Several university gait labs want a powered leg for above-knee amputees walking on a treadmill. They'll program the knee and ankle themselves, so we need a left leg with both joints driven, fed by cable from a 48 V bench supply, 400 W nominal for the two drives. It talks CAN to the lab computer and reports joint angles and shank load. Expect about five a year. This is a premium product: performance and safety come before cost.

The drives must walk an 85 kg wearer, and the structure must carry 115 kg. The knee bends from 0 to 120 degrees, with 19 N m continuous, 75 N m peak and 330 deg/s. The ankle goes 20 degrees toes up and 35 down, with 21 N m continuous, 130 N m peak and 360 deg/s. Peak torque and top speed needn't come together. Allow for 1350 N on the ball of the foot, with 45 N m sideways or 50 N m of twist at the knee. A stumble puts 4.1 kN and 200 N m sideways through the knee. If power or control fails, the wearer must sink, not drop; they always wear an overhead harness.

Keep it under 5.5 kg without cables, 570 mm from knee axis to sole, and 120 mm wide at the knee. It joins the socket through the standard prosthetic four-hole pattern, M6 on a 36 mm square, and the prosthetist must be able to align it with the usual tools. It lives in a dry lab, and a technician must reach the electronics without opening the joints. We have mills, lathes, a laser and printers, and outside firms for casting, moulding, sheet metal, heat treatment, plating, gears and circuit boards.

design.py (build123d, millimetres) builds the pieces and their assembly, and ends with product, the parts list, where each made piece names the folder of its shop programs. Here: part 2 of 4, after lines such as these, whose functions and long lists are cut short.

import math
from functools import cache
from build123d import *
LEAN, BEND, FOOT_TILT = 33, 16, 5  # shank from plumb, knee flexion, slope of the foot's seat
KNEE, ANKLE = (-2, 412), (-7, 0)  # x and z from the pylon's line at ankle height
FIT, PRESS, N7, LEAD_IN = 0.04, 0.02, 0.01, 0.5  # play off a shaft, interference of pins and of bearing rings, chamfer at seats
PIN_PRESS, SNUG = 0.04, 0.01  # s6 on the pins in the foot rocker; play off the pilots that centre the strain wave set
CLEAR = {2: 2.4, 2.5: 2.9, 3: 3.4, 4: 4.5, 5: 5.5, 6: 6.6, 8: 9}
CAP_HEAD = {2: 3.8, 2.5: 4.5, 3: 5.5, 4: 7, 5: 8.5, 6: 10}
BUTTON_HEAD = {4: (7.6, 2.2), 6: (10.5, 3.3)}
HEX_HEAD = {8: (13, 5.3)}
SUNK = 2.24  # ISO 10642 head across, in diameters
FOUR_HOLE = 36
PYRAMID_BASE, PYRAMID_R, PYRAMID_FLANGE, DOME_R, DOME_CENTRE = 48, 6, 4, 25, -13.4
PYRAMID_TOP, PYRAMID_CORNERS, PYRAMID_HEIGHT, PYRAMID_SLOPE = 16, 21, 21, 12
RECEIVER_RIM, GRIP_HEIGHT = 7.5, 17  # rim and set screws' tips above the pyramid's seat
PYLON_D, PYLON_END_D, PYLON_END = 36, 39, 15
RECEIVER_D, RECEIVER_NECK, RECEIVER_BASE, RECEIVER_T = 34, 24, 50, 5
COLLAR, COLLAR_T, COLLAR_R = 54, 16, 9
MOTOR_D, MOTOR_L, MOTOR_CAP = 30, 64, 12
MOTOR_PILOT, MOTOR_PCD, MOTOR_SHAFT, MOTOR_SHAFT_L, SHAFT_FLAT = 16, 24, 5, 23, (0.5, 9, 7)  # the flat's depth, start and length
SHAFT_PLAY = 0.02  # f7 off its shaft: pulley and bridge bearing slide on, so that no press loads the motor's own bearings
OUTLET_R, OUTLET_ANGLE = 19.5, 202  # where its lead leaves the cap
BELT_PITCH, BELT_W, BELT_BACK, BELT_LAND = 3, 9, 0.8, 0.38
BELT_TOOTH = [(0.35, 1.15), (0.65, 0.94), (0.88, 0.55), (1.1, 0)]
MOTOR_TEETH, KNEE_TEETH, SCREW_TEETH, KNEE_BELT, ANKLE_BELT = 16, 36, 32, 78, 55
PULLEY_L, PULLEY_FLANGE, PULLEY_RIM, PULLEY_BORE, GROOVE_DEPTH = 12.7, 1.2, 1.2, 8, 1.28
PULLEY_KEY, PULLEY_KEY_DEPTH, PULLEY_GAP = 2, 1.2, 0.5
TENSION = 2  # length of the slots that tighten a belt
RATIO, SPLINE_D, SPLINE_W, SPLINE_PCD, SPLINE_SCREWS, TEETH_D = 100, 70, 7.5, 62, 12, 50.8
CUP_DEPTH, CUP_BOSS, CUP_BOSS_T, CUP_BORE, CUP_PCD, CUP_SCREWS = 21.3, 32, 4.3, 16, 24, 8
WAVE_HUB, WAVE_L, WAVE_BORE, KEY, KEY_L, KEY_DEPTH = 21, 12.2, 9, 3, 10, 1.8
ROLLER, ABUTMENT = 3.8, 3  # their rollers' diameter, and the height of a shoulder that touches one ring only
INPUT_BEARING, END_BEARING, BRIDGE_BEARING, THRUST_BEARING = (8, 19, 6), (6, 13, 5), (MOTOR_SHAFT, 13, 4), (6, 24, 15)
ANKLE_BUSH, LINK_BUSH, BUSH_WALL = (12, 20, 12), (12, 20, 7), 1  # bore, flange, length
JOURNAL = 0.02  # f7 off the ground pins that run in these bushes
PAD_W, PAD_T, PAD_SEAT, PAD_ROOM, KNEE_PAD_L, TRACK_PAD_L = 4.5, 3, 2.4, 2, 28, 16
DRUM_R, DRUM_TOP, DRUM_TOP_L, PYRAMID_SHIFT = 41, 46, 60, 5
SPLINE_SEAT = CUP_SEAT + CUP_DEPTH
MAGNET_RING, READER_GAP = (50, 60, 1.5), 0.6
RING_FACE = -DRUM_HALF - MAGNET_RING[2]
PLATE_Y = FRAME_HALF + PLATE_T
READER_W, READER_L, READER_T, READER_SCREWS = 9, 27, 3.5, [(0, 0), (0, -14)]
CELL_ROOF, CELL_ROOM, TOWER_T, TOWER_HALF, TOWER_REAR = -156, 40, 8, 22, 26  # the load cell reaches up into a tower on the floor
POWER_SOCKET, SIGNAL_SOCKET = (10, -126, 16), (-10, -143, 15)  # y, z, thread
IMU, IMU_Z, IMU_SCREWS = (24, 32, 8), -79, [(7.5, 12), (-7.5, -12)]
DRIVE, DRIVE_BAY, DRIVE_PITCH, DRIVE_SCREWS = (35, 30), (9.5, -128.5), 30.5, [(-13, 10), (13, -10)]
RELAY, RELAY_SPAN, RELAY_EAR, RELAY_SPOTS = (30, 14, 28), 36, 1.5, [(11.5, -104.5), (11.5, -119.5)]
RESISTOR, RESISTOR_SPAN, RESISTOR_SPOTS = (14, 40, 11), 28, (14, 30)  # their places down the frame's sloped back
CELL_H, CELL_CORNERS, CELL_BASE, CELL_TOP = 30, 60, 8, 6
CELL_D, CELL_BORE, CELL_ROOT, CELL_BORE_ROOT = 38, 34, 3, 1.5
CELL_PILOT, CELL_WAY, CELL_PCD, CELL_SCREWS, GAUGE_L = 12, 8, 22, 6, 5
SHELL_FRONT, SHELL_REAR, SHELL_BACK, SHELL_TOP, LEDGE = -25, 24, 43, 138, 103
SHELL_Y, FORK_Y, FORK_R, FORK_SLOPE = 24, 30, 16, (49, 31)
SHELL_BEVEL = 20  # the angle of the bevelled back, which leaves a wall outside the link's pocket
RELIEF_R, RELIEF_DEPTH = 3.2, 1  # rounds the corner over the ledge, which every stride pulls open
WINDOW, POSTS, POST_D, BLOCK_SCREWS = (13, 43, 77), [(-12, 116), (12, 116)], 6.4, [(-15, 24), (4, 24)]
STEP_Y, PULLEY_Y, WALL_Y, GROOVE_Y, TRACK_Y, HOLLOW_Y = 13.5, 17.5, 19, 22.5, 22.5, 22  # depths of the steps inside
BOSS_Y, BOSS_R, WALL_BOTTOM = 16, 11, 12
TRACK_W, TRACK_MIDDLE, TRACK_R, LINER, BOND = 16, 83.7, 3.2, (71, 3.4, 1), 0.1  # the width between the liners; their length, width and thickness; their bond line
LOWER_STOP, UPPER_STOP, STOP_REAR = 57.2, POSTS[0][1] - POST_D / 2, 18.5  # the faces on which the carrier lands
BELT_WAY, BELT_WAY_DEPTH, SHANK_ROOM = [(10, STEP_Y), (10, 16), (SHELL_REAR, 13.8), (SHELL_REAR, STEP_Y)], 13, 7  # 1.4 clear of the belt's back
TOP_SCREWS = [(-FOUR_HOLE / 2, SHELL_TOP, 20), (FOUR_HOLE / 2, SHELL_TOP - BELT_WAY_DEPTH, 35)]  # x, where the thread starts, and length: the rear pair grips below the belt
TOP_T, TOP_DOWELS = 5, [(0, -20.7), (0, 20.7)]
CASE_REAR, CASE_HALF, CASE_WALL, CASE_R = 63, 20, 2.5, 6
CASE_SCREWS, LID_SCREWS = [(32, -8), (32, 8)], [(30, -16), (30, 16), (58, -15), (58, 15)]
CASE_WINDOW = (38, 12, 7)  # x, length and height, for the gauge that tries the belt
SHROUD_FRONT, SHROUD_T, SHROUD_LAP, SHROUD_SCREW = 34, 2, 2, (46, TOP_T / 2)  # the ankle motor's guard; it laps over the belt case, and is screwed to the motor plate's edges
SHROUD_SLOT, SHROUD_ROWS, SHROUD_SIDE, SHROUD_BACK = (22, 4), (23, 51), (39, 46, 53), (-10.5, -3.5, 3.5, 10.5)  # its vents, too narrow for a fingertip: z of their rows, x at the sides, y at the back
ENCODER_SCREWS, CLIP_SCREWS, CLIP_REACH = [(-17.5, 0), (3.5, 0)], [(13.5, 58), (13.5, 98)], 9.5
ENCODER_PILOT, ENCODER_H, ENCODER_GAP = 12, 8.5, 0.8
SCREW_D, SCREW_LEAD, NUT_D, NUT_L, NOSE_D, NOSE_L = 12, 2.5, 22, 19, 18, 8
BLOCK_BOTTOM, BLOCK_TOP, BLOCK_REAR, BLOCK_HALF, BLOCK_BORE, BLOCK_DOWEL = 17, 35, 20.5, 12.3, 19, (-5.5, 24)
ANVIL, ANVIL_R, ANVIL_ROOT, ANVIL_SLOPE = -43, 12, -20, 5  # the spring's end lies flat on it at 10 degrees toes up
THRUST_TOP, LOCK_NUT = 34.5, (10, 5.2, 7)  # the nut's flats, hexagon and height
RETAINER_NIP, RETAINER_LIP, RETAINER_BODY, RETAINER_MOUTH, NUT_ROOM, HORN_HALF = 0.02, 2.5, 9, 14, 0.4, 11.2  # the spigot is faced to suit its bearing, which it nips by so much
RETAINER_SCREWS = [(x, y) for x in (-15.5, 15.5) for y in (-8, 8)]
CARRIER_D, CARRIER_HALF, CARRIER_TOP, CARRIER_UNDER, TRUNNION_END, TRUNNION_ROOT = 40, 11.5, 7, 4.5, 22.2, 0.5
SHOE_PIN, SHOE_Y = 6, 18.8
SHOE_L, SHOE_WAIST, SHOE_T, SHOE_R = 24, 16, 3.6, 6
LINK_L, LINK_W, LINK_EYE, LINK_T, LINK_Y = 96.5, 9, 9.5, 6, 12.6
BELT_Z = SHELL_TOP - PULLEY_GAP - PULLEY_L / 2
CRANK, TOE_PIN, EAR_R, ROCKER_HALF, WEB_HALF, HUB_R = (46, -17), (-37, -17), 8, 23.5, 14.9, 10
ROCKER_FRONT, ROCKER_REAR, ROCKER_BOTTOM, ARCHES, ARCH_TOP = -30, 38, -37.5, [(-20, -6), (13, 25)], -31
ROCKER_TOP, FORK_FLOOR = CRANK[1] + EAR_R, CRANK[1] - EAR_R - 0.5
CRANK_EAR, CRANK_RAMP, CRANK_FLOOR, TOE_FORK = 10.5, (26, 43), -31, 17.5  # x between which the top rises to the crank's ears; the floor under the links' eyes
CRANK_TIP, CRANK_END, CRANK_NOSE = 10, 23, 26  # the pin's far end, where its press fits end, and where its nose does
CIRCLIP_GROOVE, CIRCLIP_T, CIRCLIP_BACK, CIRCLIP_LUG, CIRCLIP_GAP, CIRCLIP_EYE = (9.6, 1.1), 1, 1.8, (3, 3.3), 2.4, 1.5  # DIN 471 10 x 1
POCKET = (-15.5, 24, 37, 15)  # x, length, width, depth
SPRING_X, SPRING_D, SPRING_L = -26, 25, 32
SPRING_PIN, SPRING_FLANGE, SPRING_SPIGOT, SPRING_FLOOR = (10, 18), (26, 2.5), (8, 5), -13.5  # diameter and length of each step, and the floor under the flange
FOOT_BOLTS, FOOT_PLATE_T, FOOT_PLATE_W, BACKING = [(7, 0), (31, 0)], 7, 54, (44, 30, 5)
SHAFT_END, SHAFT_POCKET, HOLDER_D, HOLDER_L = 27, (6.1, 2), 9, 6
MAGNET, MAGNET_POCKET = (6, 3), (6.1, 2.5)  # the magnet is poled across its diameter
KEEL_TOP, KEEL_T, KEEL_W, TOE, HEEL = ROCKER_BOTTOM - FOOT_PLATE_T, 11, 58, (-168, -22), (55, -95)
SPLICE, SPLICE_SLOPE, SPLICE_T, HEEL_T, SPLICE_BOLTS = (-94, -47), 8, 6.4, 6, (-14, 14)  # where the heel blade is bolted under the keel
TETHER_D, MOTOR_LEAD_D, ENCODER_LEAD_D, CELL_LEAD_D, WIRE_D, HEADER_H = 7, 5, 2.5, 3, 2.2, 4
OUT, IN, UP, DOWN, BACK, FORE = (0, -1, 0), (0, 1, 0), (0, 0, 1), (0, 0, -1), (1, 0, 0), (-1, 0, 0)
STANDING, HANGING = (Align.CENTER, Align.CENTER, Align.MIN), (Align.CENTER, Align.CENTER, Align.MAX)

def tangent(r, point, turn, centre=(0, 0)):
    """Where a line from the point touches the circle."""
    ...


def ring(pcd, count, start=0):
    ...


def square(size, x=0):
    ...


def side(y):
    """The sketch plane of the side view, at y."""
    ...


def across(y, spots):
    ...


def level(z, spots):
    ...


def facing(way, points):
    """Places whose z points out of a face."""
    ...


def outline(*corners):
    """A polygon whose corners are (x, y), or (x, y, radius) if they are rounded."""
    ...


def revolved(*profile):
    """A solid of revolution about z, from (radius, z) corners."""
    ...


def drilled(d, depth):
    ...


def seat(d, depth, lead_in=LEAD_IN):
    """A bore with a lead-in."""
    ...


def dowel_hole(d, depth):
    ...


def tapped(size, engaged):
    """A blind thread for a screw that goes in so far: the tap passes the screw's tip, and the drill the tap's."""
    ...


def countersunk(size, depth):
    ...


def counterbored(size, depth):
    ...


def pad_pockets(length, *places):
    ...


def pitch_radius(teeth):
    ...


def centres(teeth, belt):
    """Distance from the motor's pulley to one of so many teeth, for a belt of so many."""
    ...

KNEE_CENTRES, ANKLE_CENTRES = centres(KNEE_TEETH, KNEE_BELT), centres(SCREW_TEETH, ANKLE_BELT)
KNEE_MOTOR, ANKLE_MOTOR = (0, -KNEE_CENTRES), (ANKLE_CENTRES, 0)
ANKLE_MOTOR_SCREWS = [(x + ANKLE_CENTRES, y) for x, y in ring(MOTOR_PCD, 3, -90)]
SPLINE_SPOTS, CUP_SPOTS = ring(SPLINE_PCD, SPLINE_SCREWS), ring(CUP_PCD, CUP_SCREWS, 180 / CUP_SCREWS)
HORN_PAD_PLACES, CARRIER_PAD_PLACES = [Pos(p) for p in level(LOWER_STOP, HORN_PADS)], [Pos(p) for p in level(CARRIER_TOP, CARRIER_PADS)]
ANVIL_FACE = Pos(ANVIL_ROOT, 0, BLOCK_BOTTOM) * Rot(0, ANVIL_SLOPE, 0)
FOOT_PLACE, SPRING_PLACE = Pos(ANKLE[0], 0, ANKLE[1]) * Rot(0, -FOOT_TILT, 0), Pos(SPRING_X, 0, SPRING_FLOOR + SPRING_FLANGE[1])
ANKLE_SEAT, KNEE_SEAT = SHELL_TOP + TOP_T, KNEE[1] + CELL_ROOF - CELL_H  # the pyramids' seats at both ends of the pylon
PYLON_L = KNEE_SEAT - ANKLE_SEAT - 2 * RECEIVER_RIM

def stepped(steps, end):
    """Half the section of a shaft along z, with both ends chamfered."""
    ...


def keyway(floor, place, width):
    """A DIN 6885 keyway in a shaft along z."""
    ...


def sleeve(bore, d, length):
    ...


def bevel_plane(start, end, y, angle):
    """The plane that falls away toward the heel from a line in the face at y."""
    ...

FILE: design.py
# ---------------------------------------------------------------- ankle module


def fork_plane(sign):
    """The slope by which the side steps out to the fork."""
    return Plane(origin=(0, sign * SHELL_Y, FORK_SLOPE[0]), z_dir=(0, sign * (FORK_SLOPE[0] - FORK_SLOPE[1]), FORK_Y - SHELL_Y))


def shell_bevel_plane(sign):
    return bevel_plane((SHELL_REAR, 0), (SHELL_REAR, -1), sign * SHELL_Y, SHELL_BEVEL)


def ankle_half(sign):
    """The half of the ankle's housing on that side, with the holes that both halves have."""
    way, inward, brow, nape = (0, sign, 0), (0, -sign, 0), (SHELL_FRONT, 24), (12, 13)
    front, under_ledge, over_posts, track = SHELL_FRONT + 3, LEDGE - 8, UPPER_STOP + POST_D, TRACK_W / 2 + LINER[2] + BOND
    mouth = [(50, -20), (-35, -20), (-35, BLOCK_TOP + FIT), (front, BLOCK_TOP + FIT)]
    ledge = [(50, LEDGE + 5), (50, LEDGE), (SHELL_REAR - 2, LEDGE), (SHELL_REAR - 2, under_ledge)]
    with BuildPart() as half:
        with BuildSketch(side(0)):
            add(outline((SHELL_FRONT, SHELL_TOP), (SHELL_REAR, SHELL_TOP), (SHELL_REAR, LEDGE), (SHELL_BACK, LEDGE), (SHELL_BACK, 58, 8), (32, 44, 10), (29, 28, 6), (*nape, 8),
                        tangent(FORK_R, nape, 1, ANKLE), tangent(FORK_R, brow, -1, ANKLE), (*brow, 60)))
            with Locations(ANKLE):
                Circle(FORK_R)
        extrude(amount=FORK_Y, dir=way)
        with BuildSketch(Plane.YZ):  # the side steps out to the fork
            add(outline((sign * FORK_Y, FORK_SLOPE[1]), (sign * SHELL_Y, FORK_SLOPE[0]), (sign * SHELL_Y, SHELL_TOP), (sign * FORK_Y, SHELL_TOP)))
        extrude(amount=SHELL_BACK, both=True, mode=Mode.SUBTRACT)
        split(bisect_by=shell_bevel_plane(sign), keep=Keep.BOTTOM)
        with BuildSketch(side(0)):  # relief behind the belt case's square edge
            with Locations((SHELL_REAR + RELIEF_R - RELIEF_DEPTH, LEDGE + RELIEF_R - RELIEF_DEPTH)):
                Circle(RELIEF_R)
        extrude(amount=FORK_Y, dir=way, mode=Mode.SUBTRACT)
        with BuildSketch(side(0)):  # the room inside, in steps; the two posts are flat underneath, where the carrier lands on them
            add(outline(*mouth, (front, UPPER_STOP, 3.2), (-track, UPPER_STOP), (-track, over_posts), (front, over_posts, 3.2), (front, SHELL_TOP + 5), (50, SHELL_TOP + 5), *ledge,
                        (38.5, under_ledge, 3.2), (38.5, 40)))
            add(outline((track, UPPER_STOP), (STOP_REAR, UPPER_STOP), (STOP_REAR, over_posts, 3), (track, over_posts)), mode=Mode.SUBTRACT)
        extrude(amount=STEP_Y, dir=way, mode=Mode.SUBTRACT)
        with BuildSketch(side(0)):  # chamber of the screw's pulley
            neck = [(track, LEDGE), (track, 121, 3), (13, 123, 3.2), (13, SHELL_TOP + 5)]
            add(outline(*[(-x, *rest) for x, *rest in neck], *neck[::-1]))
        extrude(amount=PULLEY_Y, dir=way, mode=Mode.SUBTRACT)
        with BuildSketch(side(0)):  # the link swings here, under the boss for the rear M6
            add(outline(*mouth, (front, UPPER_STOP, 3.2), (13, UPPER_STOP, 3.2), (13, LEDGE + 2, 6), ledge[-1], (29.5, under_ledge, 3.2), (29.5, 52, 10), (37, 36)))
            with Locations(ANKLE):
                Circle(BOSS_R, mode=Mode.SUBTRACT)
        extrude(amount=WALL_Y, dir=way, mode=Mode.SUBTRACT)
        with Locations(*facing(inward, across(0, [ANKLE]))):
            drilled(2 * BOSS_R + 1, BOSS_Y)
        with BuildSketch(side(0)):  # the rocker's cheeks swing here
            a, b = ANKLE[0] - BOSS_R, ANKLE[0] + BOSS_R
            add(outline(*mouth[:2], (-35, WALL_BOTTOM), (a, WALL_BOTTOM, 3.2), (a, -BOSS_R, BOSS_R), (b, -BOSS_R, BOSS_R), (b, WALL_BOTTOM, 3.2), (50, WALL_BOTTOM)))
        extrude(amount=SHELL_Y, dir=way, mode=Mode.SUBTRACT)
        with BuildSketch(side(0)):  # groove for the thrust block's tongue
            add(outline((-35, BLOCK_BOTTOM), (15, BLOCK_BOTTOM, 3.2), (15, BLOCK_TOP + FIT, 3.2), (-35, BLOCK_TOP + FIT)))
        extrude(amount=GROOVE_Y, dir=way, mode=Mode.SUBTRACT)
        with BuildSketch(side(0)):  # the shoe's track, whose round corners keep the liners in place
            with Locations((0, TRACK_MIDDLE)):
                RectangleRounded(2 * track, LINER[0] + 2 * TRACK_R + 0.4, TRACK_R)
        extrude(amount=TRACK_Y, dir=way, mode=Mode.SUBTRACT)
        with BuildSketch(side(0)):  # lightening pockets
            with Locations((-16.8, 74)):
                RectangleRounded(9.4, 68, 4)
            with Locations((17.5, 79)):
                RectangleRounded(8, 28, 3.2)
        extrude(amount=HOLLOW_Y, dir=way, mode=Mode.SUBTRACT)
        with BuildSketch(Plane.XY.offset(SHELL_TOP)):  # way for the belt, with a notch for the rear screw's shank
            add(outline(*[(x, sign * y) for x, y in BELT_WAY]))
            SlotCenterPoint((FOUR_HOLE / 2, sign * STEP_Y), (FOUR_HOLE / 2, sign * FOUR_HOLE / 2), SHANK_ROOM)
        extrude(amount=-BELT_WAY_DEPTH, mode=Mode.SUBTRACT)
        with BuildSketch(side(0)):
            with Locations((0, WINDOW[2])):
                SlotOverall(WINDOW[1], WINDOW[0], rotation=90)
        extrude(amount=FORK_Y, dir=way, mode=Mode.SUBTRACT)
        with Locations(*facing(inward, across(sign * BOSS_Y, [ANKLE]))):
            seat(ANKLE_BUSH[0] + 2 * BUSH_WALL, ANKLE_BUSH[2])
        with Locations(*facing(way, across(sign * FORK_Y, BLOCK_SCREWS))):
            countersunk(4, FORK_Y - GROOVE_Y)
        with Locations(*facing(inward, across(sign * GROOVE_Y, [BLOCK_DOWEL]))):  # lines up the block, and through it both halves
            dowel_hole(4 + 0.02, 5)
        for x, start, length in TOP_SCREWS:
            with Locations((x, sign * FOUR_HOLE / 2, start)):
                tapped(6, length - PYRAMID_FLANGE - ANKLE_SEAT + start)
        with Locations(*level(SHELL_TOP, [p for p in TOP_DOWELS if p[1] * sign > 0])):
            dowel_hole(3 - PRESS, 7)
        with Locations(*level(LEDGE, [p for p in CASE_SCREWS if p[1] * sign > 0])):  # M4 through
            drilled(4, LEDGE - under_ledge)
    return half.part


def make_outer_ankle_half():
    with BuildPart() as half:
        add(ankle_half(-1))
        with Locations(*facing(OUT, across(-SHELL_Y, POSTS))):
            countersunk(3, SHELL_Y)
    return half.part


def make_inner_ankle_half():
    with BuildPart() as half:
        add(ankle_half(1))
        with Locations(*facing(OUT, across(0, POSTS))):
            tapped(3, 30 - SHELL_Y)
        with Locations(*facing(IN, across(FORK_Y, [ANKLE]))):  # the encoder looks at the shaft's magnet
            drilled(ENCODER_PILOT, 2)
        with Locations(*facing(IN, across(FORK_Y, ENCODER_SCREWS))):
            tapped(2, 3)
        with Locations(*facing(IN, across(SHELL_Y, CLIP_SCREWS))):  # M4 through
            drilled(4, SHELL_Y - WALL_Y)
    return half.part


def make_track_liner():  # hard strip for the shoes to run on; each pair is bonded in against a gauge of the track's width
    with BuildPart() as liner:
        with BuildSketch():
            RectangleRounded(*LINER[:2], 0.5)
        extrude(amount=LINER[2])
    return liner.part


def make_top_plate():
    with BuildPart() as plate:
        with BuildSketch():
            with Locations(((SHELL_FRONT + SHELL_REAR) / 2, 0)):
                RectangleRounded(SHELL_REAR - SHELL_FRONT, 2 * SHELL_Y, 1)
        extrude(amount=TOP_T)
        with Locations(*level(TOP_T, square(FOUR_HOLE))):
            drilled(CLEAR[6], TOP_T)
        with Locations(*facing(DOWN, [(0, 0, 0)])):
            seat(END_BEARING[1] - N7, TOP_T, 0.3)
        with Locations(*facing(DOWN, level(0, TOP_DOWELS))):
            seat(3 + 0.02, TOP_T, 0.3)
    return plate.part


def case_outline(front, out=0, room=0):
    """The belt case's outline, or one that lies further out, with some room behind."""
    half, rear = CASE_HALF + out, CASE_REAR + room + out
    return outline((front, -half), (rear, -half, CASE_R + out), (rear, half, CASE_R + out), (front, half))


def make_belt_case():
    wall, rear = CASE_HALF - CASE_WALL, CASE_REAR - CASE_WALL
    room = [(SHELL_REAR - 5, 14.6), (33, 12.3, 2), (37, wall, 4.2), (52.5, wall, 4.2), (55.9, 12.6, 3), (rear, 10.8, 4.2)]  # it leaves four posts for the motor plate's screws
    with BuildPart() as case:
        with BuildSketch():
            add(case_outline(SHELL_REAR))
        extrude(amount=SHELL_TOP - LEDGE)
        with BuildSketch(Plane.XY.offset(CASE_WALL)):
            add(outline(*room, *[(x, -y, *r) for x, y, *r in room[::-1]]))
        extrude(amount=SHELL_TOP - LEDGE, mode=Mode.SUBTRACT)
        with BuildSketch(side(CASE_HALF)):
            with Locations((CASE_WINDOW[0] + CASE_WINDOW[1] / 2, BELT_Z - LEDGE)):
                SlotOverall(*CASE_WINDOW[1:])
        extrude(amount=CASE_HALF / 2, mode=Mode.SUBTRACT)
        with Locations(*level(CASE_WALL, CASE_SCREWS)):
            drilled(CLEAR[4], CASE_WALL)
        with Locations(*level(SHELL_TOP - LEDGE, LID_SCREWS)):
            tapped(3, 10 - TOP_T)
    return case.part


def make_motor_plate():  # the motor's face lies on it in heat paste, so that the whole housing cools it
    with BuildPart() as plate:
        with BuildSketch():
            add(case_outline(SHELL_REAR + TENSION / 2))
            with Locations(*LID_SCREWS):
                SlotCenterToCenter(TENSION, CLEAR[3], mode=Mode.SUBTRACT)
        extrude(amount=TOP_T)
        with Locations((*ANKLE_MOTOR, TOP_T)):
            seat(MOTOR_PILOT + 0.02, TOP_T, 0.3)
        with Locations(*level(TOP_T, ANKLE_MOTOR_SCREWS)):
            drilled(CLEAR[3], TOP_T)
        with Locations(*facing(OUT, across(-CASE_HALF, [SHROUD_SCREW])), *facing(IN, across(CASE_HALF, [SHROUD_SCREW]))):
            tapped(2.5, 8 - SHROUD_T)
    return plate.part


def make_motor_guard():  # printed; it keeps hands off the hot can, and is open on top and toward the alignment tools
    with BuildPart() as guard:
        with BuildSketch(Plane.XY.offset(-SHROUD_LAP)):  # the room behind lets it slide with the motor plate
            add(case_outline(SHROUD_FRONT, SHROUD_T, TENSION))
            add(case_outline(SHELL_REAR, 0, TENSION), mode=Mode.SUBTRACT)
        extrude(amount=SHROUD_LAP + TOP_T + MOTOR_L)
        with BuildSketch(side(0)):
            with Locations(*[(x, z) for x in SHROUD_SIDE for z in SHROUD_ROWS]):
                SlotOverall(*SHROUD_SLOT, rotation=90)
            with Locations(SHROUD_SCREW):
                Circle(CLEAR[2.5] / 2)
        extrude(amount=2 * CASE_HALF, both=True, mode=Mode.SUBTRACT)
        with BuildSketch(Plane.YZ):
            with Locations(*[(y, z) for y in SHROUD_BACK for z in SHROUD_ROWS]):
                SlotOverall(*SHROUD_SLOT, rotation=90)
        extrude(amount=2 * CASE_REAR, mode=Mode.SUBTRACT)
    return guard.part


THRUST_SEAT = THRUST_TOP - THRUST_BEARING[2]
SCREW_END = THRUST_SEAT - LOCK_NUT[2] - 0.5

def make_thrust_block():
    with BuildPart() as block:
        with BuildSketch(side(0)):  # its nose is the anvil of the ankle spring
            add(outline((ANVIL, BLOCK_BOTTOM), (BLOCK_REAR, BLOCK_BOTTOM), (BLOCK_REAR, BLOCK_TOP), (SHELL_FRONT, BLOCK_TOP), (SHELL_FRONT, 26, 5), (ANVIL, 21.5)))
        extrude(amount=BLOCK_HALF, both=True)
        with BuildSketch():
            add(outline((ANVIL, -BLOCK_HALF, ANVIL_R), (BLOCK_REAR, -BLOCK_HALF), (BLOCK_REAR, BLOCK_HALF), (ANVIL, BLOCK_HALF, ANVIL_R)))
        extrude(amount=BLOCK_TOP, mode=Mode.INTERSECT)
        with BuildSketch(side(0)):  # the tongues slope to let the links swing past
            add(outline((SHELL_FRONT, BLOCK_BOTTOM), (10.5, BLOCK_BOTTOM), (4, BLOCK_TOP), (SHELL_FRONT, BLOCK_TOP)))
        extrude(amount=GROOVE_Y, both=True)
        split(bisect_by=Plane(ANVIL_FACE))
        with Locations((0, 0, BLOCK_TOP)):
            seat(THRUST_BEARING[1], BLOCK_TOP - THRUST_SEAT)
            drilled(BLOCK_BORE, BLOCK_TOP - BLOCK_BOTTOM)
        with Locations(*facing(DOWN, level(BLOCK_BOTTOM, RETAINER_SCREWS))):
            counterbored(3, BLOCK_TOP - BLOCK_BOTTOM)
        with Locations(*facing(IN, across(GROOVE_Y, BLOCK_SCREWS)), *facing(OUT, across(-GROOVE_Y, BLOCK_SCREWS))):
            tapped(4, 14 - FORK_Y + GROOVE_Y)
        with Locations(*facing(IN, across(GROOVE_Y, [BLOCK_DOWEL])), *facing(OUT, across(-GROOVE_Y, [BLOCK_DOWEL]))):
            dowel_hole(4 - PRESS, 7)
    return block.part


RETAINER_SPIGOT = BLOCK_TOP - THRUST_TOP + RETAINER_NIP


def make_retainer():  # screwed flat on the block, it holds the thrust bearing by its spigot; its two horns stop the slider with the toes up
    with BuildPart() as cap:
        with BuildSketch(Plane.XY.offset(BLOCK_TOP)):
            RectangleRounded(2 * BLOCK_REAR, 2 * BLOCK_HALF, 1)
        extrude(amount=RETAINER_BODY)
        with BuildSketch(Plane.XY.offset(BLOCK_TOP)):  # the horns pass between the links' bushes
            RectangleRounded(2 * BLOCK_REAR, 2 * HORN_HALF, 1)
            Rectangle(RETAINER_MOUTH, 2 * BLOCK_HALF, mode=Mode.SUBTRACT)
        extrude(amount=LOWER_STOP - BLOCK_TOP)
        with Locations((0, 0, LOWER_STOP)):  # room for the ball nut
            drilled(NUT_D + 2 * NUT_ROOM, LOWER_STOP - BLOCK_TOP - RETAINER_LIP)
        with Locations((0, 0, BLOCK_TOP)):
            Cylinder((THRUST_BEARING[1] - 0.1) / 2, RETAINER_SPIGOT, align=HANGING)
            Hole(BLOCK_BORE / 2)
        pad_pockets(TRACK_PAD_L, *HORN_PAD_PLACES)
        with Locations(*facing(DOWN, level(BLOCK_TOP, RETAINER_SCREWS))):
            tapped(3, 25 - BLOCK_TOP + BLOCK_BOTTOM + 3)
    return cap.part


TRUNNION, FLAT_HALF = LINK_BUSH[0] - JOURNAL, CARRIER_HALF + 0.1
CARRIER_STEPS = [(SHOE_PIN - 0.03, -TRUNNION_END), (TRUNNION, -SHOE_Y), (CARRIER_D, -CARRIER_HALF), (TRUNNION, CARRIER_HALF), (SHOE_PIN - 0.03, SHOE_Y)]
CARRIER_PROFILE = [(r, y, TRUNNION_ROOT) if (2 * r, abs(y)) == (TRUNNION, CARRIER_HALF) else (r, y) for r, y in stepped(CARRIER_STEPS, TRUNNION_END)]


def make_nut_carrier():  # hardened and tempered, with ground trunnions; a stride of 130 N m, less the spring's share, puts 17 MPa on the links' bushes
    with BuildPart() as carrier:
        with BuildSketch():
            add(outline(*CARRIER_PROFILE))
        revolve(axis=Axis.Y)
        with Locations(Pos(0, 0, CARRIER_TOP), Pos(0, 0, -CARRIER_UNDER) * Rot(180, 0, 0)):
            Box(2 * CARRIER_D, 2 * FLAT_HALF, CARRIER_D, align=STANDING, mode=Mode.SUBTRACT)
        Hole(NOSE_D / 2)  # M18 x 1 for the ball nut's nose
        pad_pockets(TRACK_PAD_L, *CARRIER_PAD_PLACES)
    return carrier.part


def make_guide_shoe():  # free on its trunnion, it lays itself flat on the liner; it runs greased
    with BuildPart() as shoe:
        with BuildSketch():
            RectangleRounded(TRACK_W - 2 * FIT, SHOE_L, 1)
            with GridLocations(0, SHOE_WAIST + 2 * SHOE_R, 1, 2):  # the hollow ends hold the grease
                Circle(SHOE_R, mode=Mode.SUBTRACT)
        extrude(amount=SHOE_T)
        with Locations((0, 0, SHOE_T)):
            seat(SHOE_PIN, SHOE_T, 0.3)
    return shoe.part


LINK_EYES = [(0, 0), (LINK_L, 0)]


def make_link():
    with BuildPart() as link:
        with BuildSketch() as shape:
            Rectangle(LINK_L, LINK_W, align=(Align.MIN, Align.CENTER))
            with Locations(*LINK_EYES):
                Circle(LINK_EYE)
            fillet([v for v in shape.vertices() if abs(abs(v.Y) - LINK_W / 2) < 1e-3], 10)
        extrude(amount=LINK_T)
        with Locations(*level(LINK_T, LINK_EYES)):
            seat(LINK_BUSH[0] + 2 * BUSH_WALL, LINK_T)
    return link.part


LINK_SPACER = (LINK_BUSH[0] + 0.1, 16, 2 * CARRIER_HALF)


def make_link_spacer():
    return sleeve(*LINK_SPACER)


# ---------------------------------------------------------------- foot


def make_foot_rocker():
    belly, nose, tail = ROCKER_TOP - 2 * EAR_R, TOE_PIN[0] - EAR_R, CRANK[0] + CRANK_EAR
    low, high = CRANK[1] - CRANK_EAR, CRANK[1] + CRANK_EAR
    arches = [p for a, b in ARCHES for p in ((a, ROCKER_BOTTOM), (a, ARCH_TOP, 3.2), (b, ARCH_TOP, 3.2), (b, ROCKER_BOTTOM))]
    with BuildPart() as rocker:
        with BuildSketch(side(0)):
            add(outline((nose, ROCKER_TOP, EAR_R), (nose, belly, EAR_R), (ROCKER_FRONT, belly, 5), (ROCKER_FRONT, ROCKER_BOTTOM), *arches, (ROCKER_REAR, ROCKER_BOTTOM),
                        (ROCKER_REAR, low, 5), (tail, low, CRANK_EAR), (tail, high, CRANK_EAR), (CRANK_RAMP[1], high, 20), (CRANK_RAMP[0], ROCKER_TOP, 20)))
            Circle(BOSS_R + 1, mode=Mode.SUBTRACT)
        extrude(amount=ROCKER_HALF, both=True)
        with BuildSketch(side(0)):  # hub between the housing's bosses
            add(outline((-HUB_R, HUB_R, HUB_R), (-HUB_R, ROCKER_TOP, 3.2), (-15, ROCKER_TOP), (-15, -14), (15, -14), (15, ROCKER_TOP), (HUB_R, ROCKER_TOP, 3.2), (HUB_R, HUB_R, HUB_R)))
        extrude(amount=WEB_HALF, both=True)
        with BuildSketch(Plane.XY.offset(FORK_FLOOR)):  # both ends are forked
            add(outline((16, -WALL_Y, 4.2), (2 * tail, -WALL_Y), (2 * tail, WALL_Y), (16, WALL_Y, 4.2)))
            add(outline((-33, -TOE_FORK, 4.2), (2 * nose, -TOE_FORK), (2 * nose, TOE_FORK), (-33, TOE_FORK, 4.2)))
        extrude(amount=-FORK_FLOOR, mode=Mode.SUBTRACT)
        with BuildSketch(Plane.XY.offset(CRANK_FLOOR)):  # room for the links' eyes
            add(outline((ROCKER_REAR + 0.5, -WALL_Y, 4.2), (2 * tail, -WALL_Y), (2 * tail, WALL_Y), (ROCKER_REAR + 0.5, WALL_Y, 4.2)))
        extrude(amount=-CRANK_FLOOR, mode=Mode.SUBTRACT)
        with BuildSketch(Plane.XY.offset(ROCKER_BOTTOM)):
            with Locations((POCKET[0], 0)):
                RectangleRounded(*POCKET[1:3], 5)
        extrude(amount=POCKET[3], mode=Mode.SUBTRACT)
        with Locations((SPRING_X, 0, SPRING_FLOOR)):  # bed of the spring's pin
            Cylinder(SPRING_FLANGE[0] / 2 + 0.5, -SPRING_FLOOR, align=STANDING, mode=Mode.SUBTRACT)
            dowel_hole(SPRING_SPIGOT[0], SPRING_SPIGOT[1] + 1)
        with Locations(*facing(OUT, [(0, -WEB_HALF, 0)])):
            seat(ANKLE_BUSH[0], 2 * WEB_HALF)
        with Locations(*facing(OUT, across(-ROCKER_HALF, [CRANK]))):
            seat(LINK_BUSH[0], ROCKER_HALF, 0.3)
            drilled(CRANK_TIP, 2 * ROCKER_HALF)
        with Locations(*facing(OUT, across(-ROCKER_HALF, [TOE_PIN]))):
            seat(6 - PRESS, 2 * ROCKER_HALF, 0.3)
        with Locations(*facing(DOWN, level(ROCKER_BOTTOM, FOOT_BOLTS[:1]))):
            tapped(8, 35 - BACKING[2] - KEEL_T - FOOT_PLATE_T)
        with Locations(*facing(DOWN, level(ROCKER_BOTTOM, FOOT_BOLTS[1:]))):  # M8 through
            drilled(8, belly - ROCKER_BOTTOM)
    return rocker.part


CRANK_STEPS = [(LINK_BUSH[0] + PIN_PRESS, -CRANK_END), (TRUNNION, -WALL_Y), (CRANK_TIP + PIN_PRESS, WALL_Y), (CRANK_TIP - JOURNAL, CRANK_END)]
CIRCLIP_SEAT = ROCKER_HALF + CIRCLIP_GROOVE[1]  # the groove's far flank


def make_crank_pin():  # hardened and ground; it slips through the links' bushes, is pressed into both ears up to its shoulder, and a circlip keeps it there
    with BuildPart() as pin:
        with BuildSketch(Plane.XZ):
            add(outline(*stepped(CRANK_STEPS, CRANK_NOSE)))
            with Locations((CIRCLIP_GROOVE[0] / 2, CIRCLIP_SEAT)):
                Rectangle(CRANK_TIP, CIRCLIP_GROOVE[1], align=(Align.MIN, Align.MAX), mode=Mode.SUBTRACT)
        revolve(axis=Axis.Z)
    return pin.part


SPRING_PIN_STEPS = [(SPRING_SPIGOT[0] + PIN_PRESS, -SPRING_FLANGE[1] - SPRING_SPIGOT[1]), (SPRING_FLANGE[0], -SPRING_FLANGE[1]), (SPRING_PIN[0], 0)]


def make_spring_pin():  # the spring stands on its flange
    with BuildPart() as pin:
        with BuildSketch(Plane.XZ):
            add(outline(*stepped(SPRING_PIN_STEPS, SPRING_PIN[1])))
        revolve(axis=Axis.Z)
    return pin.part


ANKLE_STEPS = [(ANKLE_BUSH[0] - JOURNAL, -SHAFT_END), (ANKLE_BUSH[0] + PIN_PRESS, 1 - WEB_HALF), (ANKLE_BUSH[0] - JOURNAL, WEB_HALF - 1)]


def make_ankle_shaft():
    with BuildPart() as shaft:
        with BuildSketch(Plane.XZ):
            add(outline(*stepped(ANKLE_STEPS, SHAFT_END)))
        revolve(axis=Axis.Z)
        with Locations((0, 0, SHAFT_END)):
            drilled(*SHAFT_POCKET)
    return shaft.part


HOLDER_STEPS = [(SHAFT_POCKET[0] - FIT, 0.2 - SHAFT_POCKET[1]), (HOLDER_D, 0)]


def make_magnet_holder():  # keeps the magnet off the steel shaft, which would short its field
    with BuildPart() as holder:
        with BuildSketch(Plane.XZ):
            add(outline(*stepped(HOLDER_STEPS, HOLDER_L)))
        revolve(axis=Axis.Z)
        with Locations((0, 0, HOLDER_L)):
            drilled(*MAGNET_POCKET)
    return holder.part


def make_foot_plate():
    w = FOOT_PLATE_W / 2
    with BuildPart() as plate:
        with BuildSketch():
            add(outline((ROCKER_FRONT - 2, -w, 12), (ROCKER_REAR, -w, 4), (ROCKER_REAR, w, 4), (ROCKER_FRONT - 2, w, 12)))
            with Locations((-16, 0)):
                RectangleRounded(20, 2 * TOE_FORK, 5, mode=Mode.SUBTRACT)
        extrude(amount=FOOT_PLATE_T)
        with Locations(*level(FOOT_PLATE_T, FOOT_BOLTS)):
            drilled(CLEAR[8], FOOT_PLATE_T)
    return plate.part


def make_backing_plate():  # the bolts' heads lie flush in it, out of the heel blade's way
    with BuildPart() as plate:
        with BuildSketch():
            with Locations(((FOOT_BOLTS[0][0] + FOOT_BOLTS[1][0]) / 2, 0)):
                RectangleRounded(*BACKING[:2], 10)
        extrude(amount=BACKING[2])
        with Locations(*level(BACKING[2], FOOT_BOLTS)):
            countersunk(8, BACKING[2])
    return plate.part


# ---------------------------------------------------------------- bought units

SPLICE_PLACE = Pos(SPLICE[0], 0, SPLICE[1]) * Rot(0, SPLICE_SLOPE, 0)


def splice(along, under, *radius):
    p = (SPLICE_PLACE * Pos(along, 0, -under)).position
    return p.X, p.Z, *radius


def make_keel_blade():
    w = KEEL_W / 2
    with BuildPart() as keel:
        with BuildSketch(side(0)):
            add(outline((ROCKER_REAR, KEEL_TOP), (-34, KEEL_TOP, 60), splice(24, 0, 100), splice(-32, 0, 130), (*TOE, 1), (TOE[0] - 1.5, TOE[1] - 3, 1), splice(-32, SPLICE_T, 130),
                        splice(24, SPLICE_T, 100), (-30, KEEL_TOP - KEEL_T, 200), (ROCKER_REAR, KEEL_TOP - KEEL_T)))
        extrude(amount=w + 1, both=True)
        with BuildSketch():
            add(outline((ROCKER_REAR, 1 - w, 4), (ROCKER_REAR, w - 1, 4), (-120, w + 1, 150), (TOE[0] - 2, w - 8, 18), (TOE[0] - 2, 8 - w, 18), (-120, -w - 1, 150)))
            SlotCenterPoint((TOE[0], 0), (-108, 0), 2, mode=Mode.SUBTRACT)  # split toe
        extrude(amount=HEEL[1], mode=Mode.INTERSECT)
        with Locations(*level(KEEL_TOP, FOOT_BOLTS)):
            drilled(CLEAR[8], KEEL_T)
        with Locations(*[SPLICE_PLACE * Pos(0, y) for y in SPLICE_BOLTS]):
            drilled(CLEAR[6], SPLICE_T)
    return keel.part


def make_heel_blade():
    w, under = KEEL_W / 2 - 1, SPLICE_T + HEEL_T
    with BuildPart() as heel:
        with BuildSketch(side(0)):
            add(outline(splice(-20, SPLICE_T), splice(24, SPLICE_T, 100), (-19, -65, 60), (18, -93, 50), (*HEEL, 1), (HEEL[0], HEEL[1] - 4, 1), (16, -98, 55), (-21, -71, 55),
                        splice(24, under, 100), splice(-10, under, 10), splice(-20, SPLICE_T + 1.5)))
        extrude(amount=w + 1, both=True)
        with BuildSketch():
            add(outline((-125, -w), (HEEL[0] + 1, -w, 22), (HEEL[0] + 1, w, 22), (-125, w)))
        extrude(amount=2 * HEEL[1], mode=Mode.INTERSECT)
        with Locations(*[SPLICE_PLACE * Pos(0, y, -SPLICE_T) for y in SPLICE_BOLTS]):
            drilled(6, HEEL_T)
    return heel.part


def make_ankle_spring():  # it takes 60 N m off the motor at 10 degrees toes up, and is squeezed by 30% at 20; the anvil already presses its rear edge
    with BuildPart() as spring:
        add(sleeve(SPRING_PIN[0] + 0.5, SPRING_D, SPRING_L))
        split(bisect_by=Plane((FOOT_PLACE * SPRING_PLACE).inverse() * ANVIL_FACE), keep=Keep.BOTTOM)
    return spring.part


GRIP_R = PYRAMID_TOP / 2 - (PYRAMID_HEIGHT - GRIP_HEIGHT) * math.tan(math.radians(PYRAMID_SLOPE))
GRIPS = [Rot(0, 0, a) * Pos(GRIP_R, 0, GRIP_HEIGHT) * Rot(0, 90 + PYRAMID_SLOPE, 0) for a in (0, 90, 180, 270)]  # the set screws' tips on a pyramid
PYLON_ENDS = [Pos(0, 0, -RECEIVER_RIM), Pos(0, 0, PYLON_L + RECEIVER_RIM) * Rot(180, 0, 0)]


def make_pyramid_adapter():
    with BuildPart() as adapter:
        with Locations((0, 0, DOME_CENTRE)):
            Sphere(DOME_R)
        split(bisect_by=Plane.XY.offset(PYRAMID_FLANGE))
        with BuildSketch():
            RectangleRounded(PYRAMID_BASE, PYRAMID_BASE, PYRAMID_R)
            with Locations(*square(FOUR_HOLE)):
                Circle(CLEAR[6] / 2, mode=Mode.SUBTRACT)
        extrude(amount=PYRAMID_FLANGE)
        with BuildSketch(Plane.XY.offset(PYRAMID_HEIGHT)):
            Rectangle(PYRAMID_TOP, PYRAMID_TOP)
        extrude(amount=-12, taper=PYRAMID_SLOPE)
        with BuildSketch(Plane.XY.offset(PYRAMID_HEIGHT)):  # its corners are turned off
            Circle(PYRAMID_TOP)
            Circle(PYRAMID_CORNERS / 2, mode=Mode.SUBTRACT)
        extrude(amount=-5, mode=Mode.SUBTRACT)
        Cylinder(10, 3, align=STANDING, mode=Mode.SUBTRACT)
    return adapter.part


def receive(place):
    """Cuts the spherical seat, the room and the four set screws' threads for a pyramid at that place."""
    with Locations(place * Pos(0, 0, DOME_CENTRE)):
        Sphere(DOME_R + 0.01, mode=Mode.SUBTRACT)
    with Locations(place):
        Cylinder(12, 2 * PYRAMID_HEIGHT, align=STANDING, mode=Mode.SUBTRACT)
    with Locations(*[place * grip for grip in GRIPS]):
        Cylinder(4, 20, align=STANDING, mode=Mode.SUBTRACT)


def make_double_adapter():
    a, b = PYLON_D / 2, PYLON_END_D / 2
    with BuildPart() as pylon:
        with BuildSketch(Plane.XZ):
            end = [(12, 0), (b - 1, 0), (b, 1), (b, PYLON_END - 1), (a, PYLON_END + 2)]
            add(outline(*end, *[(r, PYLON_L - z) for r, z in end[::-1]], (12, PYLON_L - PYLON_END - 1), (a - 2.5, PYLON_L - PYLON_END - 5), (a - 2.5, PYLON_END + 5), (12, PYLON_END + 1)))
        revolve(axis=Axis.Z)
        for place in PYLON_ENDS:
            receive(place)
    return pylon.part


def make_socket_receiver():
    with BuildPart() as receiver:
        with BuildSketch(Plane.XZ):
            add(outline((0, RECEIVER_RIM), (RECEIVER_D / 2 - 2, RECEIVER_RIM), (RECEIVER_D / 2, RECEIVER_RIM + 2), (RECEIVER_D / 2, RECEIVER_NECK), (0, RECEIVER_NECK)))
        revolve(axis=Axis.Z)
        with BuildSketch(Plane.XY.offset(RECEIVER_NECK)):
            RectangleRounded(RECEIVER_BASE, RECEIVER_BASE, COLLAR_R - 2)
        extrude(amount=RECEIVER_T)
        receive(Pos())
        with Locations(*facing(DOWN, level(RECEIVER_NECK, square(FOUR_HOLE)))):
            countersunk(6, RECEIVER_T)
    return receiver.part


MOTOR_TAPS = ring(MOTOR_PCD, 6, 90)


def make_motor_stator():
    with BuildPart() as stator:
        Cylinder(MOTOR_D / 2, MOTOR_L, align=HANGING)
        chamfer(stator.edges().filter_by(GeomType.CIRCLE), 0.4)
        Cylinder(MOTOR_PILOT / 2, 1.5, align=STANDING)
        with Locations((0, 0, 1.5)):
            drilled(MOTOR_SHAFT + 0.06, MOTOR_L - 2)
        with Locations(*MOTOR_TAPS):
            drilled(3, 5)
    return stator.part


def make_motor_rotor():
    depth, start, length = SHAFT_FLAT
    with BuildPart() as rotor:
        with Locations((0, 0, MOTOR_SHAFT_L)):
            Cylinder((MOTOR_SHAFT - SHAFT_PLAY) / 2, MOTOR_SHAFT_L + MOTOR_L - 3.6, align=HANGING)
        chamfer(rotor.edges().sort_by(Axis.Z)[-1], 0.3)
        with Locations((MOTOR_SHAFT / 2 - depth, 0, start)):
            Box(2, MOTOR_SHAFT, length, align=(Align.MIN, Align.CENTER, Align.MIN), mode=Mode.SUBTRACT)
    return rotor.part


def make_motor_encoder():
    with BuildPart() as cap:
        with Locations((0, 0, -MOTOR_L)):
            Cylinder(MOTOR_D / 2, MOTOR_CAP, align=HANGING)
        fillet(cap.edges().sort_by(Axis.Z)[0], 1.5)
        with BuildSketch(Plane.XY.offset(-MOTOR_L - MOTOR_CAP + 2)):  # outlet of the lead
            SlotCenterToCenter(2 * OUTLET_R, 7, rotation=OUTLET_ANGLE)
            split(bisect_by=Plane.YZ, keep=Keep.BOTTOM)
        extrude(amount=7)
    return cap.part


PULLEY_SCREWS = [Rot(0, 0, a) * Rot(0, 90, 0) for a in (0, 120)]


def pulley(teeth, bore, screws, flanges):
    """Flanges are -1 on the motor's side of the belt and 1 on the far side."""
    r = pitch_radius(teeth) - BELT_LAND
    with BuildPart() as wheel:
        with BuildSketch():
            Circle(r)
            with PolarLocations(r, teeth):
                add(outline((0.3, 1), (-GROOVE_DEPTH, 0.92, 0.88), (-GROOVE_DEPTH, -0.92, 0.88), (0.3, -1)), mode=Mode.SUBTRACT)
        extrude(amount=PULLEY_L / 2 - PULLEY_FLANGE, both=True)
        with Locations(*[(0, 0, sign * (PULLEY_L - PULLEY_FLANGE) / 2) for sign in flanges]):
            Cylinder(round(pitch_radius(teeth) + PULLEY_RIM, 1), PULLEY_FLANGE)
        Hole(bore / 2)
        with Locations(*screws):
            Cylinder(1.5, 2 * r, align=STANDING, mode=Mode.SUBTRACT)
    return wheel.part


def make_motor_pulley():  # open toward the shaft's end, so that the belt slides on; bonded to the shaft, with a set screw on the flat
    return pulley(MOTOR_TEETH, MOTOR_SHAFT, PULLEY_SCREWS[:1], [-1])


def keyed_pulley(teeth, *flanges):
    with BuildPart() as wheel:
        add(pulley(teeth, PULLEY_BORE, PULLEY_SCREWS, flanges))
        Box(PULLEY_BORE / 2 + 1, PULLEY_KEY, PULLEY_L, align=(Align.MIN, Align.CENTER, Align.CENTER), mode=Mode.SUBTRACT)
    return wheel.part


def belt_point(teeth, c, s, h):
    """The point s along a belt, from where it leaves the motor's pulley, and h outside its pitch line."""
    r1, r2 = pitch_radius(MOTOR_TEETH), pitch_radius(teeth)
    a = math.asin((r1 - r2) / c)
    run, wrap = c * math.cos(a), r2 * (math.pi - 2 * a)
    if s < run:
        return (r1 + h) * math.sin(a) + s * math.cos(a), (r1 + h) * math.cos(a) - s * math.sin(a)
    if s < run + wrap:
        t = math.pi / 2 - a - (s - run) / r2
        return c + (r2 + h) * math.cos(t), (r2 + h) * math.sin(t)
    if (s := s - run - wrap) < run:
        return c + (r2 + h) * math.sin(a) - s * math.cos(a), -(r2 + h) * math.cos(a) - s * math.sin(a)
    t = a - math.pi / 2 - (s - run) / r1
    return (r1 + h) * math.cos(t), (r1 + h) * math.sin(t)


def meshed(teeth, length):
    """Places of the motor's and the driven pulley, turned so that their grooves take the belt's teeth."""
    c = centres(teeth, length)
    (x1, y1), (x2, y2) = (belt_point(teeth, c, (k + 0.5) * BELT_PITCH, 0) for k in (length - 1, int(c / BELT_PITCH) + 2))
    return Rot(0, 0, math.degrees(math.atan2(y1, x1))), Pos(c, 0) * Rot(0, 0, math.degrees(math.atan2(y2, x2 - c)))


def belt(teeth, length):
    c = centres(teeth, length)
    r1, r2 = pitch_radius(MOTOR_TEETH) + BELT_BACK, pitch_radius(teeth) + BELT_BACK
    a = math.asin((r1 - r2) / c)
    top1, top2 = (r1 * math.sin(a), r1 * math.cos(a)), (c + r2 * math.sin(a), r2 * math.cos(a))
    tooth = [(-u, depth) for u, depth in BELT_TOOTH[::-1]] + BELT_TOOTH
    with BuildPart() as loop:
        with BuildSketch():
            Circle(r1)
            with Locations((c, 0)):
                Circle(r2)
            add(outline(top1, top2, (top2[0], -top2[1]), (top1[0], -top1[1])))
            add(outline(*[belt_point(teeth, c, (k + 0.5) * BELT_PITCH + u, -BELT_LAND - depth) for k in range(length) for u, depth in tooth]), mode=Mode.SUBTRACT)
        extrude(amount=BELT_W / 2, both=True)
    return loop.part


def make_circular_spline():
    with BuildPart() as spline:
        Cylinder(SPLINE_D / 2, SPLINE_W, align=STANDING)
        chamfer(spline.edges().filter_by(GeomType.CIRCLE), 0.7)
        Hole(TEETH_D / 2 + 0.05)
        with Locations(*SPLINE_SPOTS):
            Hole(1.75)
    return spline.part


def make_flexspline():
    r, b, low = TEETH_D / 2 - 0.2, CUP_BOSS / 2, -CUP_DEPTH
    with BuildPart() as cup:
        with BuildSketch(Plane.XZ):
            add(outline((CUP_BORE / 2, low), (b, low), (b, low + 0.5), (r - 0.3, low + 0.5, 2.4), (r - 0.3, -0.6), (r, 0), (r, SPLINE_W), (r - 0.9, SPLINE_W), (r - 0.9, low + 1.1, 1.8),
                        (b, low + 1.1), (b, low + CUP_BOSS_T), (CUP_BORE / 2, low + CUP_BOSS_T)))
        revolve(axis=Axis.Z)
        with Locations(*CUP_SPOTS):
            Hole(CLEAR[5] / 2)
    return cup.part


def make_wave_generator():
    track = 0.41 * TEETH_D
    with BuildPart() as plug:
        Cylinder(TEETH_D / 2 - 1.25, SPLINE_W - 0.3, align=STANDING)
        with BuildSketch(Plane.XY.offset(SPLINE_W)):  # gap between the races of its thin bearing
            Circle(track + 1.4)
            Circle(track - 1.4, mode=Mode.SUBTRACT)
        extrude(amount=-SPLINE_W / 2, mode=Mode.SUBTRACT)
        with Locations((0, 0, SPLINE_W / 2)):
            with PolarLocations(track, 23):
                Sphere(1.8)
        Cylinder(WAVE_HUB / 2, WAVE_L, align=STANDING)
        Hole(WAVE_BORE / 2)
        Box(WAVE_BORE / 2 + 1.4, KEY, WAVE_L, align=(Align.MIN, Align.CENTER, Align.MIN), mode=Mode.SUBTRACT)
    return plug.part


def parallel_key(width):
    with BuildPart() as key:
        with BuildSketch():
            SlotOverall(KEY_L, width)
        extrude(amount=width)
    return key.part


def race(size, outer):
    """A ring of a sealed ball bearing; the outer one carries the seals and the balls."""
    bore, d, width = size
    parting, lip = bore / 2 + 0.19 * (d - bore) * 0.85, d / 2 - 0.12 * (d - bore)
    if outer:
        half = [(parting + 0.03, 0.3), (lip, 0.3), (lip, 0), (d / 2 - 0.3, 0), (d / 2, 0.3)]
    else:
        half = [(bore / 2, 0.2), (bore / 2 + 0.2, 0), (parting, 0)]
    return revolved(*half, *[(r, width - z) for r, z in half[::-1]])


def roller_race(size, outer):
    """A ring of a sealed crossed roller bearing; the outer one carries the seals, and the row of rollers is a ridge on the inner one."""
    bore, d, width = size
    pitch, track = (bore + d) / 4 + 0.03 * outer, ROLLER / math.sqrt(2)
    if outer:
        half = [(pitch, 0.3), (pitch + 2, 0.3), (pitch + 2, 0), (d / 2 - 0.3, 0), (d / 2, 0.3)]
    else:
        half = [(pitch, 0), (bore / 2 + 0.3, 0), (bore / 2, 0.3)]
    half = [(pitch, width / 2 - track), *half]
    return revolved((pitch + track, width / 2), *half, *[(r, width - z) for r, z in half[::-1]])


def bush(bore, flange, length):
    r = bore / 2 + BUSH_WALL
    return revolved((bore / 2 + FIT / 2, BUSH_WALL, 0.6), (flange / 2, BUSH_WALL), (flange / 2, 0), (r, 0), (r, BUSH_WALL - length + 0.6), (r - 0.2, BUSH_WALL - length), (bore / 2 + FIT / 2, BUSH_WALL - length))


SCREW_TOP = BELT_Z - PULLEY_L / 2


def make_ball_screw():
    steps = [(THRUST_BEARING[0], SCREW_END), (SCREW_D, THRUST_TOP), (PULLEY_BORE, SCREW_TOP), (END_BEARING[0], SHELL_TOP)]
    with BuildPart() as screw:
        with BuildSketch(Plane.XZ):
            add(outline(*stepped(steps, SHELL_TOP + END_BEARING[2])))
        revolve(axis=Axis.Z)
        keyway(PULLEY_BORE / 2 - PULLEY_KEY_DEPTH, BELT_Z, PULLEY_KEY)
    return screw.part


def make_ball_nut():
    with BuildPart() as nut:
        Cylinder(NUT_D / 2, NUT_L, align=HANGING)
        chamfer(nut.edges().sort_by(Axis.Z)[0], 0.8)
        Cylinder(NOSE_D / 2, NOSE_L, align=STANDING)
        Hole(SCREW_D / 2)
    return nut.part


def make_knee_reader():
    with BuildPart() as reader:
        with BuildSketch():
            SlotCenterPoint((0, -READER_L / 2), (0, 0), READER_W - 0.2)
        extrude(amount=READER_T)
        with Locations((0, -READER_L)):
            Cylinder(READER_W / 2 - 0.2, PLATE_Y - READER_T + RING_FACE - READER_GAP, align=HANGING)
        with Locations(*level(READER_T, READER_SCREWS)):
            drilled(CLEAR[2], READER_T)
            drilled(4.2, 2)
    return reader.part


ENCODER_SPAN = (ENCODER_SCREWS[1][0] - ENCODER_SCREWS[0][0]) / 2
MAGNET_Y = SHAFT_END + HOLDER_L - MAGNET_POCKET[1]


def make_ankle_encoder():
    with BuildPart() as encoder:
        with BuildSketch():
            SlotCenterToCenter(2 * ENCODER_SPAN, 7)
            with Locations((-ENCODER_SPAN, 0), (ENCODER_SPAN, 0)):
                Circle(CLEAR[2] / 2, mode=Mode.SUBTRACT)
        extrude(amount=2)
        Cylinder(8, ENCODER_H, align=STANDING)
        Cylinder(ENCODER_PILOT / 2 - 0.05, 1.2, align=HANGING)
        with Locations((0, 0, MAGNET_Y + MAGNET[1] + ENCODER_GAP - FORK_Y)):  # the magnet turns in this hollow
            drilled(HOLDER_D + 1, ENCODER_H)
    return encoder.part


def make_inertial_unit():
    with BuildPart() as imu:
        with BuildSketch():
            RectangleRounded(*IMU[:2], 3)
        extrude(amount=IMU[2])
        chamfer(imu.edges().group_by(Axis.Z)[-1], 0.8)
        with Locations(*level(IMU[2], IMU_SCREWS)):
            drilled(CLEAR[2.5], IMU[2])
            drilled(5, 3)
    return imu.part


DRIVE_H, DRIVE_POWER, DRIVE_MOTOR, DRIVE_SIGNAL = 17, (13, 7), (-13, 5), (0, 8)  # height over its terminals, and where they stand


def make_servo_drive():
    with BuildPart() as drive:
        with BuildSketch():
            RectangleRounded(*DRIVE, 3)
            with Locations(*DRIVE_SCREWS):
                Circle(1.5, mode=Mode.SUBTRACT)
        extrude(amount=5)
        with Locations((0, 0, 5)):
            Box(DRIVE[0] - 2, DRIVE[1] - 2, 6.5, align=STANDING)
        for spot, length in ((DRIVE_POWER, 10), (DRIVE_MOTOR, 15), (DRIVE_SIGNAL, 9)):
            with Locations((*spot, DRIVE_H)):
                Box(6, length, DRIVE_H - 11.5, align=HANGING)
    return drive.part


def make_shorting_relay():
    with BuildPart() as relay:
        with BuildSketch():
            SlotCenterToCenter(RELAY_SPAN, 6)
            with GridLocations(RELAY_SPAN, 0, 2, 1):
                Circle(CLEAR[2.5] / 2, mode=Mode.SUBTRACT)
        extrude(amount=RELAY_EAR)
        Box(*RELAY, align=STANDING)
    return relay.part


RESISTOR_TAPS = [(0, sign * RESISTOR_SPAN / 2) for sign in (-1, 1)]


def make_braking_resistor():
    with BuildPart() as resistor:
        Box(*RESISTOR, align=STANDING)
        chamfer(resistor.edges().filter_by(Axis.Y).group_by(Axis.Z)[-1], 2)
        with Locations(*facing(DOWN, level(0, RESISTOR_TAPS))):
            drilled(3, 6)
    return resistor.part

def make_strain_gauges():
    return sleeve(CELL_BORE - 0.6, CELL_BORE - 0.04, GAUGE_L)


def make_cell_bush():  # takes the gauges' lead through the cell's top and the frame's tower
    return sleeve(CELL_LEAD_D, CELL_WAY, CELL_TOP + TOWER_T)


SOCKET_TAIL, SOCKET_FLANGE, SOCKET_DEPTH, POWER_PLUG_L, ELBOW, ELBOW_DROP, BOOT_L = 13, 2, 9, 36, 52, 15, 18


def panel_socket(d):
    return revolved((0, -SOCKET_TAIL), (d / 2 - 2, -SOCKET_TAIL), (d / 2 - 2, -9), (d / 2, -9), (d / 2, 0), (d / 2 + 1.5, 0), (d / 2 + 1.5, SOCKET_FLANGE - 0.5), (d / 2 + 1, SOCKET_FLANGE),
                    (d / 2 - 2, SOCKET_FLANGE), *plug_nose(d)[-2::-1])


def plug_nose(d):
    """Half the section of a push-pull plug's nose, with its latch."""
    r, end = d / 2 - 2, SOCKET_FLANGE - SOCKET_DEPTH
    return [(0, end), (r, end), (r, end + 3), (r + 0.4, end + 4.5), (r, end + 4.7), (r, SOCKET_FLANGE + 0.3)]


def make_power_plug():
    return revolved(*plug_nose(POWER_SOCKET[2]), (9, SOCKET_FLANGE + 0.3, 1), (9, 17, 1), (7.8, 17), (7.8, 24), (5, POWER_PLUG_L), (0, POWER_PLUG_L))


def make_signal_plug():
    with BuildPart() as plug:
        add(revolved(*plug_nose(SIGNAL_SOCKET[2]), (7.5, SOCKET_FLANGE + 0.3, 0.5), (7.5, 12), (8, 13), (8, 26), (7.5, 27), (7.5, 34), (7, 36), (7, ELBOW + 6, 5.5), (0, ELBOW + 6)))
        with Locations(Pos(0, 0, ELBOW) * Rot(0, 90, 0)):
            Cylinder(5.5, ELBOW_DROP, align=STANDING)
    return plug.part


def make_signal_boot():
    return revolved((0, 0), (5.2, 0), (5.2, 4), (4, BOOT_L), (0, BOOT_L))


CLIP_T, CLIP_LEGS, CLIP_WASHER = 1.2, 2.4, (4.3, 9, 0.8)


def make_cable_clip():
    with BuildPart() as clip:
        with BuildSketch(side(0)):
            with Locations((CLIP_REACH, 1.5 + CLIP_T)):
                Circle(1.5 + CLIP_T)
            add(outline((-5, 0), (CLIP_REACH, 0), (CLIP_REACH, CLIP_LEGS), (-5, CLIP_LEGS)))
            with Locations((CLIP_REACH, 1.5 + CLIP_T)):
                Circle(1.5, mode=Mode.SUBTRACT)
        extrude(amount=5, both=True)
        Hole(2.2)
    return clip.part


# ---------------------------------------------------------------- standard parts


def keyed(blank, size, top, depth):
    """A screw with its hexagon socket."""
    with BuildPart() as screw:
        add(blank)
        with BuildSketch(Plane.XY.offset(top)):
            RegularPolygon(size / 2, 6, major_radius=False)
        extrude(amount=-depth, mode=Mode.SUBTRACT)
    return screw.part


def tip(d, length):
    return [(0, -length), (0.39 * d, -length), (d / 2, 0.11 * d - length)]


@cache
def cap_screw(d, length):
    r = CAP_HEAD[d] / 2
    return keyed(revolved(*tip(d, length), (d / 2, 0), (r, 0), (r, 0.9 * d), (r - 0.1 * d, d), (0, d)), 0.8 * d, d, 0.55 * d)


@cache
def button_screw(d, length):
    head, height = BUTTON_HEAD[d]
    return keyed(revolved(*tip(d, length), (d / 2, 0), (head / 2, 0), (head / 2, 0.15 * height), (0.38 * head, 0.7 * height, d / 2), (0.24 * head, height), (0, height)), 0.62 * d, height, 0.6 * height)


@cache
def sunk_screw(d, length):
    return keyed(revolved(*tip(d, length), (d / 2, (1 - SUNK) * d / 2), (SUNK * d / 2, 0), (0, 0)), 0.64 * d, 0, 0.44 * d)


@cache
def set_screw(d, length):
    return keyed(revolved(*tip(d, length), (d / 2, 0), (0, 0)), d / 2, 0, 0.39 * length)


@cache
def hex_nut(d, flats, height):
    with BuildPart() as nut:
        with BuildSketch():
            RegularPolygon(flats / 2, 6, major_radius=False)
            Circle(d / 2, mode=Mode.SUBTRACT)
        extrude(amount=height)
    return nut.part


def hex_bolt(d, length):
    flats, height = HEX_HEAD[d]
    with BuildPart() as bolt:
        with BuildSketch():
            RegularPolygon(flats / 2, 6, major_radius=False, rotation=30)
        extrude(amount=height)
        add(revolved((0, 0), (flats, 0), (flats, height - 0.3 * flats), (flats / 2, height), (0, height)), mode=Mode.INTERSECT)
        add(revolved(*tip(d, length), (d / 2, 0), (0, 0)))
    return bolt.part


def make_lock_nut():
    (flats, hexagon, height), r = LOCK_NUT, THRUST_BEARING[0] / 2
    with BuildPart() as nut:
        add(hex_nut(2 * r, flats, hexagon))
        add(revolved((r, hexagon), (flats / 2 - 0.3, hexagon), (flats / 2 - 0.3, height - 0.7), (flats / 2 - 1, height), (r, height)))  # crown with the nylon ring
    return nut.part


def make_circlip():
    r, (wide, high) = CIRCLIP_GROOVE[0] / 2, CIRCLIP_LUG
    lug = (CIRCLIP_GAP + wide) / 2
    eye = math.sqrt((r + high - CIRCLIP_EYE) ** 2 - lug**2)
    with BuildPart() as circlip:
        with BuildSketch():
            with Locations((0, 0.2 * CIRCLIP_BACK)):  # it thins toward its lugs
                Circle(r + 0.8 * CIRCLIP_BACK)
            Rectangle(CIRCLIP_GAP + 2 * wide, r + high, align=(Align.CENTER, Align.MAX))
            Circle(r + high, mode=Mode.INTERSECT)
            Circle(r, mode=Mode.SUBTRACT)
            Rectangle(CIRCLIP_GAP, r + high, align=(Align.CENTER, Align.MAX), mode=Mode.SUBTRACT)
            with Locations((-lug, -eye), (lug, -eye)):
                Circle(CIRCLIP_EYE / 2, mode=Mode.SUBTRACT)
        extrude(amount=CIRCLIP_T)
    return circlip.part


@cache
def dowel(d, length):
    return revolved((0, 0), (0.4 * d, 0), (d / 2, 0.1 * d), (d / 2, length - 0.1 * d), (0.4 * d, length), (0, length))


if __name__ == "__main__":
    keel = make_keel_blade()
    leaning = Rot(0, -LEAN, 0)
    shank = Pos(0, 0, -(leaning * FOOT_PLACE * keel).bounding_box().min.Z) * leaning
    knee, foot = shank * Pos(KNEE[0], 0, KNEE[1]), shank * FOOT_PLACE
    thigh = knee * Rot(0, BEND, 0)
    crank = (FOOT_PLACE * Pos(CRANK[0], 0, CRANK[1])).position
    slider_z = crank.Z + math.sqrt(LINK_L**2 - crank.X**2)
    slider = shank * Pos(0, 0, slider_z)

    def on(frame, origin, z, x=None):
        return frame * Location(Plane(origin=origin, x_dir=x, z_dir=z))

    def spread(frame, way, points, piece):
        return [frame * place * piece for place in facing(way, points)]

    pyramids = [thigh * Pos(PYRAMID_SHIFT, 0, DRUM_TOP), shank * Pos(0, 0, KNEE_SEAT) * Rot(180, 0, 0), shank * Pos(0, 0, ANKLE_SEAT)]
    reducer = on(thigh, (0, SPLINE_SEAT, 0), IN, BACK)
    cup = on(knee, (0, SPLINE_SEAT, 0), IN, BACK)
    knee_drive, ankle_drive = on(knee, (0, 0, -KNEE_CENTRES), IN, UP), on(shank, (ANKLE_CENTRES, 0, 0), DOWN, FORE)
